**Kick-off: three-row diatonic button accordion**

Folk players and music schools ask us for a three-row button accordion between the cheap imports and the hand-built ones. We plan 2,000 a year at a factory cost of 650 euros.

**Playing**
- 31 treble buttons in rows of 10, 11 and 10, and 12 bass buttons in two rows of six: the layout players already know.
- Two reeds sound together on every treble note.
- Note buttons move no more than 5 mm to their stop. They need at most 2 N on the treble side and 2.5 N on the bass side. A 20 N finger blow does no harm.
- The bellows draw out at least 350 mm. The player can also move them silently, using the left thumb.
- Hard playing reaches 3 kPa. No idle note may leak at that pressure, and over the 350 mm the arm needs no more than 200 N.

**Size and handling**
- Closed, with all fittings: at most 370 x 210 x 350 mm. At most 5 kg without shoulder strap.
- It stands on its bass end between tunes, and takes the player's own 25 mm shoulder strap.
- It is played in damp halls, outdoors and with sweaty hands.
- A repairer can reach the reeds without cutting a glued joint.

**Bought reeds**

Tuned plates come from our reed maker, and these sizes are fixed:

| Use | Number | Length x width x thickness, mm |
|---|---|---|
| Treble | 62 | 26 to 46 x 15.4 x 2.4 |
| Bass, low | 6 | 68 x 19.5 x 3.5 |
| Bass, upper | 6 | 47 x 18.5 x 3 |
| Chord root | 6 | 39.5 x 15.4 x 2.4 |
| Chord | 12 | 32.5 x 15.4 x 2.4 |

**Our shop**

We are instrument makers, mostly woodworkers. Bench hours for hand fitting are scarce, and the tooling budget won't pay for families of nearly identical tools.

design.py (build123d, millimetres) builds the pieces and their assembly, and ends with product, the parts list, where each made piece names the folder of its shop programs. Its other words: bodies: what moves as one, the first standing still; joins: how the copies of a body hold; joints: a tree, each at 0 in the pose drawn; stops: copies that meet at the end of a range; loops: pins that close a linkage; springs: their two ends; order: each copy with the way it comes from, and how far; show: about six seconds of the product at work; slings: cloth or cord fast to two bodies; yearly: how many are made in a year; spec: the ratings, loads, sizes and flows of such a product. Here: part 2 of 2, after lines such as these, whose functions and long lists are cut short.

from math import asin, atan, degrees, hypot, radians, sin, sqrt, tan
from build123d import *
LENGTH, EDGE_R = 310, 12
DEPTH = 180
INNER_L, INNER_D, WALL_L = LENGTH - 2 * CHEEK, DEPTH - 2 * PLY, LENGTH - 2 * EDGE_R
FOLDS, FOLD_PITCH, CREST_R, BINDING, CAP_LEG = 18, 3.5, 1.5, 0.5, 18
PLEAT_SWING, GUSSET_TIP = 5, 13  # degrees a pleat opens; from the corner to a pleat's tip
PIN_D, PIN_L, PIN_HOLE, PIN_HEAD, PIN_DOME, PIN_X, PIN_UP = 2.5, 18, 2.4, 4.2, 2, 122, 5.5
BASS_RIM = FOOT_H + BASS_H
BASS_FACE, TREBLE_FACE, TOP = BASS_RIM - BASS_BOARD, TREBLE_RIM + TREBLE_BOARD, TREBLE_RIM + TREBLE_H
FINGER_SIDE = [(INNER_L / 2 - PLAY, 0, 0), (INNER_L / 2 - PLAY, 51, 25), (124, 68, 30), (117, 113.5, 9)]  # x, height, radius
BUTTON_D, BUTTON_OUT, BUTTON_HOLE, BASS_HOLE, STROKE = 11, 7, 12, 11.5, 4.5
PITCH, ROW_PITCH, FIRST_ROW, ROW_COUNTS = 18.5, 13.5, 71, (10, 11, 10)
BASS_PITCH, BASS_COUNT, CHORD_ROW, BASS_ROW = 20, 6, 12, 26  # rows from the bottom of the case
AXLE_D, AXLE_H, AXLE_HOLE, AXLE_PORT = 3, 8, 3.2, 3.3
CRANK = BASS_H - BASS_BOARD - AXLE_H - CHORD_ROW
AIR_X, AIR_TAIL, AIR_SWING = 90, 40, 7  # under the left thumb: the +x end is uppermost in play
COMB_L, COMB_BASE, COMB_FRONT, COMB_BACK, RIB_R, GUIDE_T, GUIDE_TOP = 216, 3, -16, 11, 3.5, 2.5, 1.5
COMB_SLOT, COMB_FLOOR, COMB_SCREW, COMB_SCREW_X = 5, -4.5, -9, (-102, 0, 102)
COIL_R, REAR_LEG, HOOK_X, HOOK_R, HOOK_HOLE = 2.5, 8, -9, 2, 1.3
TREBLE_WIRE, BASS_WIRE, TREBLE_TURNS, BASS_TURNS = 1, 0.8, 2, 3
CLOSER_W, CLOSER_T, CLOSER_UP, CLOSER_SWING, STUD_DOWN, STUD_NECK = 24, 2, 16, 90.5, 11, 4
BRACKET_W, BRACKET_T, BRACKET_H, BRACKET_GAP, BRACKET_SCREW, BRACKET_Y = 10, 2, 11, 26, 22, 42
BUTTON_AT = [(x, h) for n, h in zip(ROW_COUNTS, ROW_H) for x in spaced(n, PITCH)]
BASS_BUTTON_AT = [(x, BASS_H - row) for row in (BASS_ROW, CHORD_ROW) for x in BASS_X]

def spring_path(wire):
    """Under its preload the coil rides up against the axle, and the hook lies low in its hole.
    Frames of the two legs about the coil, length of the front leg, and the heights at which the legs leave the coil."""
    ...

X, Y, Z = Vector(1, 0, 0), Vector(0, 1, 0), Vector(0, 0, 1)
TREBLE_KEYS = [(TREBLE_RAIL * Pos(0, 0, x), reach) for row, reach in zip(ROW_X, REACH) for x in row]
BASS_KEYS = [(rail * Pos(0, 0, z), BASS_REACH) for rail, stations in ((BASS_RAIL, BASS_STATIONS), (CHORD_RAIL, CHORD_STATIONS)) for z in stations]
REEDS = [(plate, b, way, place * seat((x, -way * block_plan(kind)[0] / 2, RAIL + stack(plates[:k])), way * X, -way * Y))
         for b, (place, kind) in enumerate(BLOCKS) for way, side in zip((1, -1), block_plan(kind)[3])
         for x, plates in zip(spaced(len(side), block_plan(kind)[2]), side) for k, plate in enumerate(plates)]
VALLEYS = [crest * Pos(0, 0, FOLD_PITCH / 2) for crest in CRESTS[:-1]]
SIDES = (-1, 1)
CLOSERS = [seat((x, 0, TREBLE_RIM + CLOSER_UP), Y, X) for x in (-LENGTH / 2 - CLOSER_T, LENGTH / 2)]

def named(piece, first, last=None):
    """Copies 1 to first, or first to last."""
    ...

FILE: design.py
def put(copies, way=Z, travel=30):
    return {"put": [copies] if isinstance(copies, str) else copies, "from": list(way), "travel": travel}


def joined(firsts, seconds, how="glue"):
    return [[a, b, how] for a in firsts for b in seconds]


def point(place, x=0, y=0, z=0):
    return list((place * Pos(x, y, z)).position)


PEARL = "#bdbba0 paint"

MADE = [("plywood", PEARL, ["Bass front", "Bass back", "Bass cheek", "Bass cover", "Treble front", "Treble back", "Left cheek", "Right cheek", "Fingerboard back", "Bellows frame"]),
        ("plywood", "plywood", ["Bass board", "Treble board"]),
        ("maple", PEARL, ["Fingerboard"]),
        ("spruce", "spruce", ["Ledge", "Batten", "Short block", "Long block", "Bass block", "Chord block"]),
        ("beech", "beech", ["Pallet"]),
        ("aluminium 5052-H32", PEARL, ["Grille"]),
        ("aluminium 5052-H32", "aluminium", ["Inner lever", "Middle lever", "Outer lever", "Bass lever", "Air lever", "Rod guide"]),
        ("aluminium 6063-T6", "aluminium", ["Treble comb", "Bass comb", "Chord comb"]),
        ("stainless steel 304", "stainless steel", ["Axle", "Bass rod", "Chord rod", "Strap bracket", "Corner cap"]),
        ("stainless spring steel 301", "stainless steel", ["Treble spring", "Bass spring"]),
        ("cold-heading steel C10C", "nickel", ["Bellows pin"]),
        ("acrylic", "#dcd8cb plastic", ["Treble button"]),
        ("acrylic", "#ebe6df plastic", ["Bass button"]),
        ("rubber", "black rubber", ["Foot"]),
        ("leather", "#c9a876 leather", ["Pallet facing", "Short gasket", "Long gasket", "Bass gasket"]),
        ("leather", "black leather", ["Gusset", "Hand strap", "Closing strap"]),
        ("fabric", "black fabric", ["Long pleat", "Short pleat"]),
        ("fabric", "black fabric", ["Long tape", "Short tape", "Cover cloth"]),
        ("fabric", "#a4a7ab fabric", ["Grille mesh"]),
        ("felt", "red felt", ["Stop felt", "Bass felt"]),
        ("foam", "black foam", ["Frame gasket"])]
pieces = {name: {"folder": name.lower().replace(" ", "_"), "material": material, "finish": finish} for material, finish, names in MADE for name in names}
pieces["Air button"] = dict(pieces["Treble button"])
pieces.update({f"Reed plate {l}": {"bought": f"tuned accordion reed plate {l} x {w} x {t}, with tongues and valves", "material": "aluminium", "finish": "aluminium"} for (l, w, t), *_ in REEDS})
pieces.update({name: {"bought": size} for name, size in {
    "Strap screw": "TAPPING 2.9x13", "Guide screw": "TAPPING 2.9x13", "Foot screw": "TAPPING 2.9x25", "Grille screw": "TAPPING 2.2x6.5",
    "Comb screw": "ISO7045 M3x10", "Block screw": "WOOD 3x20", "Fingerboard screw": "WOOD 3x20"}.items()})
pieces["Strap stud"] = {"bought": "screw-in strap stud 7", "material": "brass", "finish": "nickel", "threads": [{"male": True, "d": 3, "pitch": -1.35, "from": [0, 0, 0], "to": [0, 0, -10]}]}
for name in ("Treble comb", "Bass comb", "Chord comb"):
    pieces[name]["threads"] = [{"male": False, "d": 3, "pitch": 0.5, "from": [COMB_SCREW, -AXLE_H, z], "to": [COMB_SCREW, COMB_BASE - AXLE_H, z]} for z in COMB_SCREW_X]
for name in ("Treble spring", "Bass spring"):
    pieces[name]["flexible"] = True

TREBLES, BASSES = len(TREBLE_KEYS), 2 * BASS_COUNT
levers = [c for name, n in zip(("Inner lever", "Middle lever", "Outer lever"), ROW_COUNTS) for c in named(name, n)] + named("Bass lever", BASSES) + ["Air lever-1"]
coils = named("Treble spring", TREBLES) + named("Bass spring", BASSES + 1)
pallets, facings = named("Pallet", len(levers)), named("Pallet facing", len(levers))
buttons, bass_buttons = named("Treble button", TREBLES), named("Bass button", BASSES)
rods = named("Bass rod", BASS_COUNT) + named("Chord rod", BASS_COUNT)
blocks = ["Short block-1", "Long block-1", "Short block-2", "Bass block-1", "Chord block-1"]
gaskets = ["Short gasket-1", "Long gasket-1", "Short gasket-2", "Bass gasket-1", "Bass gasket-2"]
plates = [(f"Reed plate {size[0]}-{[r[0] for r in REEDS[:i + 1]].count(size)}", b, way) for i, (size, b, way, _) in enumerate(REEDS)]
frames = named("Bellows frame", 2)
caps, gussets = ([named(piece, 4 * k + 1, 4 * k + 4) for k in range(n)] for piece, n in (("Corner cap", FOLDS), ("Gusset", FOLDS - 1)))
tapes, pleats = ([named(f"Long {piece}", 2 * k + 1, 2 * k + 2) + named(f"Short {piece}", 2 * k + 1, 2 * k + 2) for k in range(n)] for piece, n in (("tape", FOLDS), ("pleat", FOLDS - 1)))
treble_walls, treble_cheeks = ["Treble front-1", "Treble back-1"], ["Left cheek-1", "Right cheek-1"]
bass_walls, bass_cheeks = ["Bass front-1", "Bass back-1"], named("Bass cheek", 2)
keys = [f"treble {i + 1}" for i in range(TREBLES)] + [f"bass pallet {i + 1}" for i in range(BASSES)] + ["air valve"]
folds = ["bass end"] + [f"fold {k + 1}" for k in range(1, FOLDS - 1)] + ["treble end"]

bodies = {name: tapes[k] + caps[k] for k, name in enumerate(folds)} | {f"pleat {k + 1}": pleats[k] + gussets[k] for k in range(FOLDS - 1)}
bodies["treble end"] += [*treble_walls, *treble_cheeks, "Treble board-1", "Batten-1", "Fingerboard-1", "Fingerboard back-1", "Grille-1", "Grille mesh-1", "Treble comb-1", "Axle-1",
                         frames[1], "Frame gasket-2", *blocks[:3], *gaskets[:3], *[c for c, b, _ in plates if b < 3], *coils[:TREBLES], *named("Stop felt", 3),
                         *named("Strap bracket", 2), *named("Strap screw", 3, 5), *named("Strap screw", 8, 10), *named("Grille screw", 4),
                         *named("Comb screw", 3), *named("Block screw", 6), *named("Fingerboard screw", 8), *named("Bellows pin", 3, 4), *named("Bellows pin", 7, 8)]
bodies.update({key: [lever, pallet, facing] for key, lever, pallet, facing in zip(keys, levers, pallets, facings)})
bodies.update({f"bass {i + 1}": [rods[i], bass_buttons[i]] for i in range(BASSES)})
joins = [[a, b, "glue"] for a, b in [*zip(levers, pallets), *zip(pallets, facings), *zip(rods, bass_buttons)]]  # pallets are set in wax
for i, button in [*enumerate(buttons), (-1, "Air button-1")]:
    bodies[keys[i]].append(button)
    joins.append([button, levers[i], "glue"])
joins += joined(treble_walls + treble_cheeks, ["Treble board-1"]) + joined(treble_walls, treble_cheeks)
joins += joined(bass_walls + bass_cheeks + named("Ledge", 2), ["Bass board-1"]) + joined(bass_walls, bass_cheeks)
joins += [[a, b, "glue"] for a, b in [*zip(named("Ledge", 2), bass_cheeks), *zip(gaskets, blocks), *zip(named("Frame gasket", 2), frames),
                                      ("Cover cloth-1", "Bass cover-1"), ("Grille mesh-1", "Grille-1"), ("Bass felt-1", "Rod guide-1")]]
joins += joined(named("Stop felt", 3), ["Fingerboard back-1"]) + joined(["Batten-1"], ["Treble front-1", "Treble board-1"])
stacked = named("Reed plate 32.5", 2 * BASS_COUNT)
joins += [[a, b, "glue"] for a, b in [*[(c, blocks[b]) for c, b, _ in plates], *zip(stacked[::2], stacked[1::2])]]  # reed plates are sealed on with wax
# Glue under their heads seals and locks the screws that pass through the boards
joins += joined(named("Comb screw", 3), ["Treble board-1"]) + joined(named("Comb screw", 4, 9) + named("Guide screw", 2), ["Bass board-1"])
joins += [[f"Bellows pin-{i + 1}", part, "press"] for i in range(8) for part in (frames[i // 2 % 2], (bass_walls, treble_walls)[i // 2 % 2][i // 4])]
joins += joined(tapes[0] + caps[0], frames[:1]) + joined(tapes[-1] + caps[-1], frames[1:])
MEETING = [(q, side) for q, sides in enumerate(((0, 3), (0, 2), (1, 2), (1, 3))) for side in sides]  # the two sides that meet at each corner
joins += [[caps[k][q], tapes[k][side], "glue"] for k in range(FOLDS) for q, side in MEETING]  # caps are also crimped shut, and drawn so
for k in range(FOLDS - 1):
    joins += [[gussets[k][q], pleats[k][side], "glue"] for q, side in MEETING]
    for fold in (k, k + 1):
        joins += [[a, b, "glue"] for a, b in [*zip(pleats[k], tapes[fold]), *zip(gussets[k], caps[fold])]]

swing = [degrees(STROKE / (h - AXLE_H)) for _, h in BUTTON_AT] + [2 * degrees(asin(STROKE / 2 / sqrt(CRANK ** 2 + STROKE ** 2 / 4)))] * BASSES + [AIR_SWING]
UNDONE = {"left strap": CLOSER_SWING, "right strap": CLOSER_SWING}

joints = [{"name": f"{end} pleat {k + 1}", "type": "hinge", "on": on, "moves": moves, "at": point(level, s * (LENGTH / 2 - CREST_R)), "axis": list(s * Y), "range": [0, PLEAT_SWING],
           "flexes": binding, "lifted": True, "after": UNDONE}
          for k, level in enumerate(VALLEYS)
          for end, s, binding, on, moves in (("right", 1, tapes[k][3], folds[k], f"pleat {k + 1}"), ("left", -1, tapes[k + 1][2], f"pleat {k + 1}", folds[k + 1]))]
springs, loops, stops = [], [], []
for i, (place, _) in enumerate(TREBLE_KEYS + BASS_KEYS):
    end, wire, axis = ("treble end", TREBLE_WIRE, -X) if i < TREBLES else ("bass end", BASS_WIRE, X)
    rear, _, _, low, _ = spring_path(wire)
    joints.append({"name": keys[i], "type": "hinge", "on": end, "moves": keys[i], "at": point(place), "axis": list(axis), "range": [0, swing[i]]})
    springs.append({"copy": coils[i], "from": [end, point(place * rear, REAR_LEG, -COIL_R, low)], "to": [keys[i], point(place, HOOK_X)]})
for i, (x, h) in enumerate(BASS_BUTTON_AT):
    joints.append({"name": f"bass {i + 1}", "type": "slide", "on": "bass end", "moves": f"bass {i + 1}", "at": [x, -INNER_D / 2, BASS_RIM - h], "axis": list(Y), "range": [0, STROKE]})
    loops.append({"type": "slot", "between": [keys[TREBLES + i], f"bass {i + 1}"], "at": point(BASS_KEYS[i][0], -STROKE / 2, CRANK), "axis": list(X), "along": list(Z)})
for i, name in enumerate(UNDONE):
    bodies[name] = [f"Closing strap-{i + 1}"]
    joints.append({"name": name, "type": "hinge", "on": "treble end", "moves": name, "at": point(CLOSERS[i]), "axis": list(X), "range": [0, CLOSER_SWING],
                   "holds_by": [f"Strap screw-{5 * i + 3}", f"Closing strap-{i + 1}"]})
    stops.append({"joint": name, "at": CLOSER_SWING, "between": [f"Closing strap-{i + 1}", f"Strap bracket-{i + 1}"]})


def action(name, comb, axle, chosen, up):
    """Springs and levers are laid in the comb and hooked together, and the axle is pushed through."""
    steps = [put(comb), put([coils[i] for i in chosen], up, 15), put([levers[i] for i in chosen], up), put(axle, X, 230)]
    steps += [{"group": f"{name} pallets", "steps": [put([pallets[i] for i in chosen]), put([facings[i] for i in chosen], -up, 5)]}, put(f"@{name} pallets", -up, 10)]
    return {"group": name, "steps": steps}


def reed_steps(b, way):
    """Plates are waxed on, every other one in turn, and the block is set on its board."""
    sides = [[c for c, block, w in plates if (block, w) == (b, side)] for side in (1, -1)]
    steps = [put(blocks[b]), put(gaskets[b], -way, 5)] + [put(side[k::2], s * Y, 5) for s, side in zip(SIDES, sides) for k in (0, 1)]
    return [{"group": f"reeds {b + 1}", "steps": steps}, put(f"@reeds {b + 1}", way, 80)]


def case(board, walls, cheeks):
    return [put(board), *[put(c, s * Y, 10) for s, c in zip(SIDES, walls)], *[put(c, s * X, 10) for s, c in zip(SIDES, cheeks)]]


diagonals = [X + Y, Y - X, -X - Y, X - Y]
treble_steps = [*case("Treble board-1", treble_walls, treble_cheeks), put("Batten-1", -Z, 40), action("treble action", "Treble comb-1", "Axle-1", range(TREBLES), Z),
                put("@treble action", Z, 50), put(named("Comb screw", 3), -Z, 15), {"put": ["Fingerboard-1"], "path": [[0, -40, 0], [0, 0, 120]]},
                put(named("Fingerboard screw", 4), Y), put(buttons, -Y, 15),
                {"group": "back", "steps": [put("Fingerboard back-1"), put(named("Stop felt", 3), -Y, 5)]}, put("@back", Y, 15), put(named("Fingerboard screw", 5, 8), Y),
                *[step for b in range(3) for step in reed_steps(b, -Z)], put(named("Block screw", 6)),
                {"group": "grille", "steps": [put("Grille-1"), put("Grille mesh-1", Y - Z, 10)]}, put("@grille", -Y, 160), put(named("Grille screw", 4), -Y, 10)]
# A jig holds the pleats apart until gussets and tapes are glued on
bellows_steps = [put(sum(pleats, []))] + [put([four[q] for four in gussets[k::2]], way, 40) for q, way in enumerate(diagonals) for k in (0, 1)]
bellows_steps += [put([four[q] for four in tapes[k::2]], way, 8) for q, way in enumerate((Y, -Y, -X, X)) for k in (0, 1)]
bellows_steps += [put([four[q] for four in caps[k::2]], way, 20) for q, way in enumerate(diagonals) for k in (0, 1)]
bellows_steps += [put(frames[0], -Z, 5), put(frames[1], Z, 5), put("Frame gasket-1", -Z, 15), put("Frame gasket-2", Z, 15)]
bass_action = [put("Rod guide-1"), put("Bass felt-1", -Y, 5),
               action("chord rail", "Chord comb-1", "Axle-3", range(TREBLES + BASS_COUNT, len(keys)), -Z), put("@chord rail", -Z),
               action("bass rail", "Bass comb-1", "Axle-2", range(TREBLES, TREBLES + BASS_COUNT), -Z), put("@bass rail", Z)]
bass_action = bass_action[2:] + [put(rods, -X, 9), {"group": "guide", "steps": bass_action[:2]}, put("@guide", Z, 40)]
order = [*case("Bass board-1", bass_walls, bass_cheeks), put(named("Ledge", 2), -Z, 50),
         {"group": "bass action", "steps": bass_action}, put("@bass action", -Z, 50), put(named("Comb screw", 4, 9) + named("Guide screw", 2), Z, 15),
         put(bass_buttons, -Y), put("Air button-1", -Z, 15), *reed_steps(3, Z), *reed_steps(4, Z), put(named("Block screw", 7, 10), -Z),
         {"group": "cover", "steps": [put("Bass cover-1"), put("Cover cloth-1", Z, 5)]}, put("@cover", -Z, 15), put(named("Foot", 4), -Z, 5), put(named("Foot screw", 4), -Z),
         put("Hand strap-1", -Z, 50), {"group": "bellows", "steps": bellows_steps}, put("@bellows", Z, 80),
         {"group": "treble", "steps": treble_steps}, put("@treble", Z, 40), put(named("Bellows pin", 4), -Y), put(named("Bellows pin", 5, 8), Y)]
for i, s in enumerate(SIDES):
    order += [put([f"Closing strap-{i + 1}", f"Strap bracket-{i + 1}"], s * X, 10), put([f"Strap stud-{i + 1}", *named("Strap screw", 5 * i + 1, 5 * i + 5)], s * X, 20)]


def played(opening, down, up, seconds):
    stroke = {**dict(zip(keys, swing)), **{f"bass {i + 1}": STROKE for i in range(BASSES)}}
    return {"move": {**{f"{end} pleat {k + 1}": angle for end, angle in zip(("right", "left"), opening) for k in range(FOLDS - 1)}, **{key: stroke[key] for key in down}, **{key: 0 for key in up}}, "seconds": seconds}


pull, push = ["treble 14", "treble 15", "treble 16", "bass 3"], ["treble 4", "treble 26", "treble 27", "bass 10"]
product = {
    "name": "Three-row diatonic button accordion", "yearly": 2000, "pieces": pieces, "bodies": bodies, "joins": joins, "joints": joints, "stops": stops, "loops": loops, "springs": springs,
    "slings": [[c, folds[k], folds[k + 1]] for k in range(FOLDS - 1) for c in pleats[k] + gussets[k]],  # the card only hinges at its creases
    "order": order,
    "show": [{"move": UNDONE, "seconds": 0.5}, played((0, 0), pull, [], 0.3), played((3, 2), [], [], 2), played((3, 2), push, pull, 0.3),
             played((2, 0), [], [], 1.5), played((2, 0), ["air valve"], push, 0.3), played((0, 0), [], [], 0.8), played((0, 0), [], ["air valve"], 0.3)],
    "spec": {"size": [LENGTH + 2 * BRACKET_H, DEPTH + BUTTON_OUT + PIN_DOME, TREBLE_FACE + FINGER_SIDE[-1][1]], "grams": 4100},
}
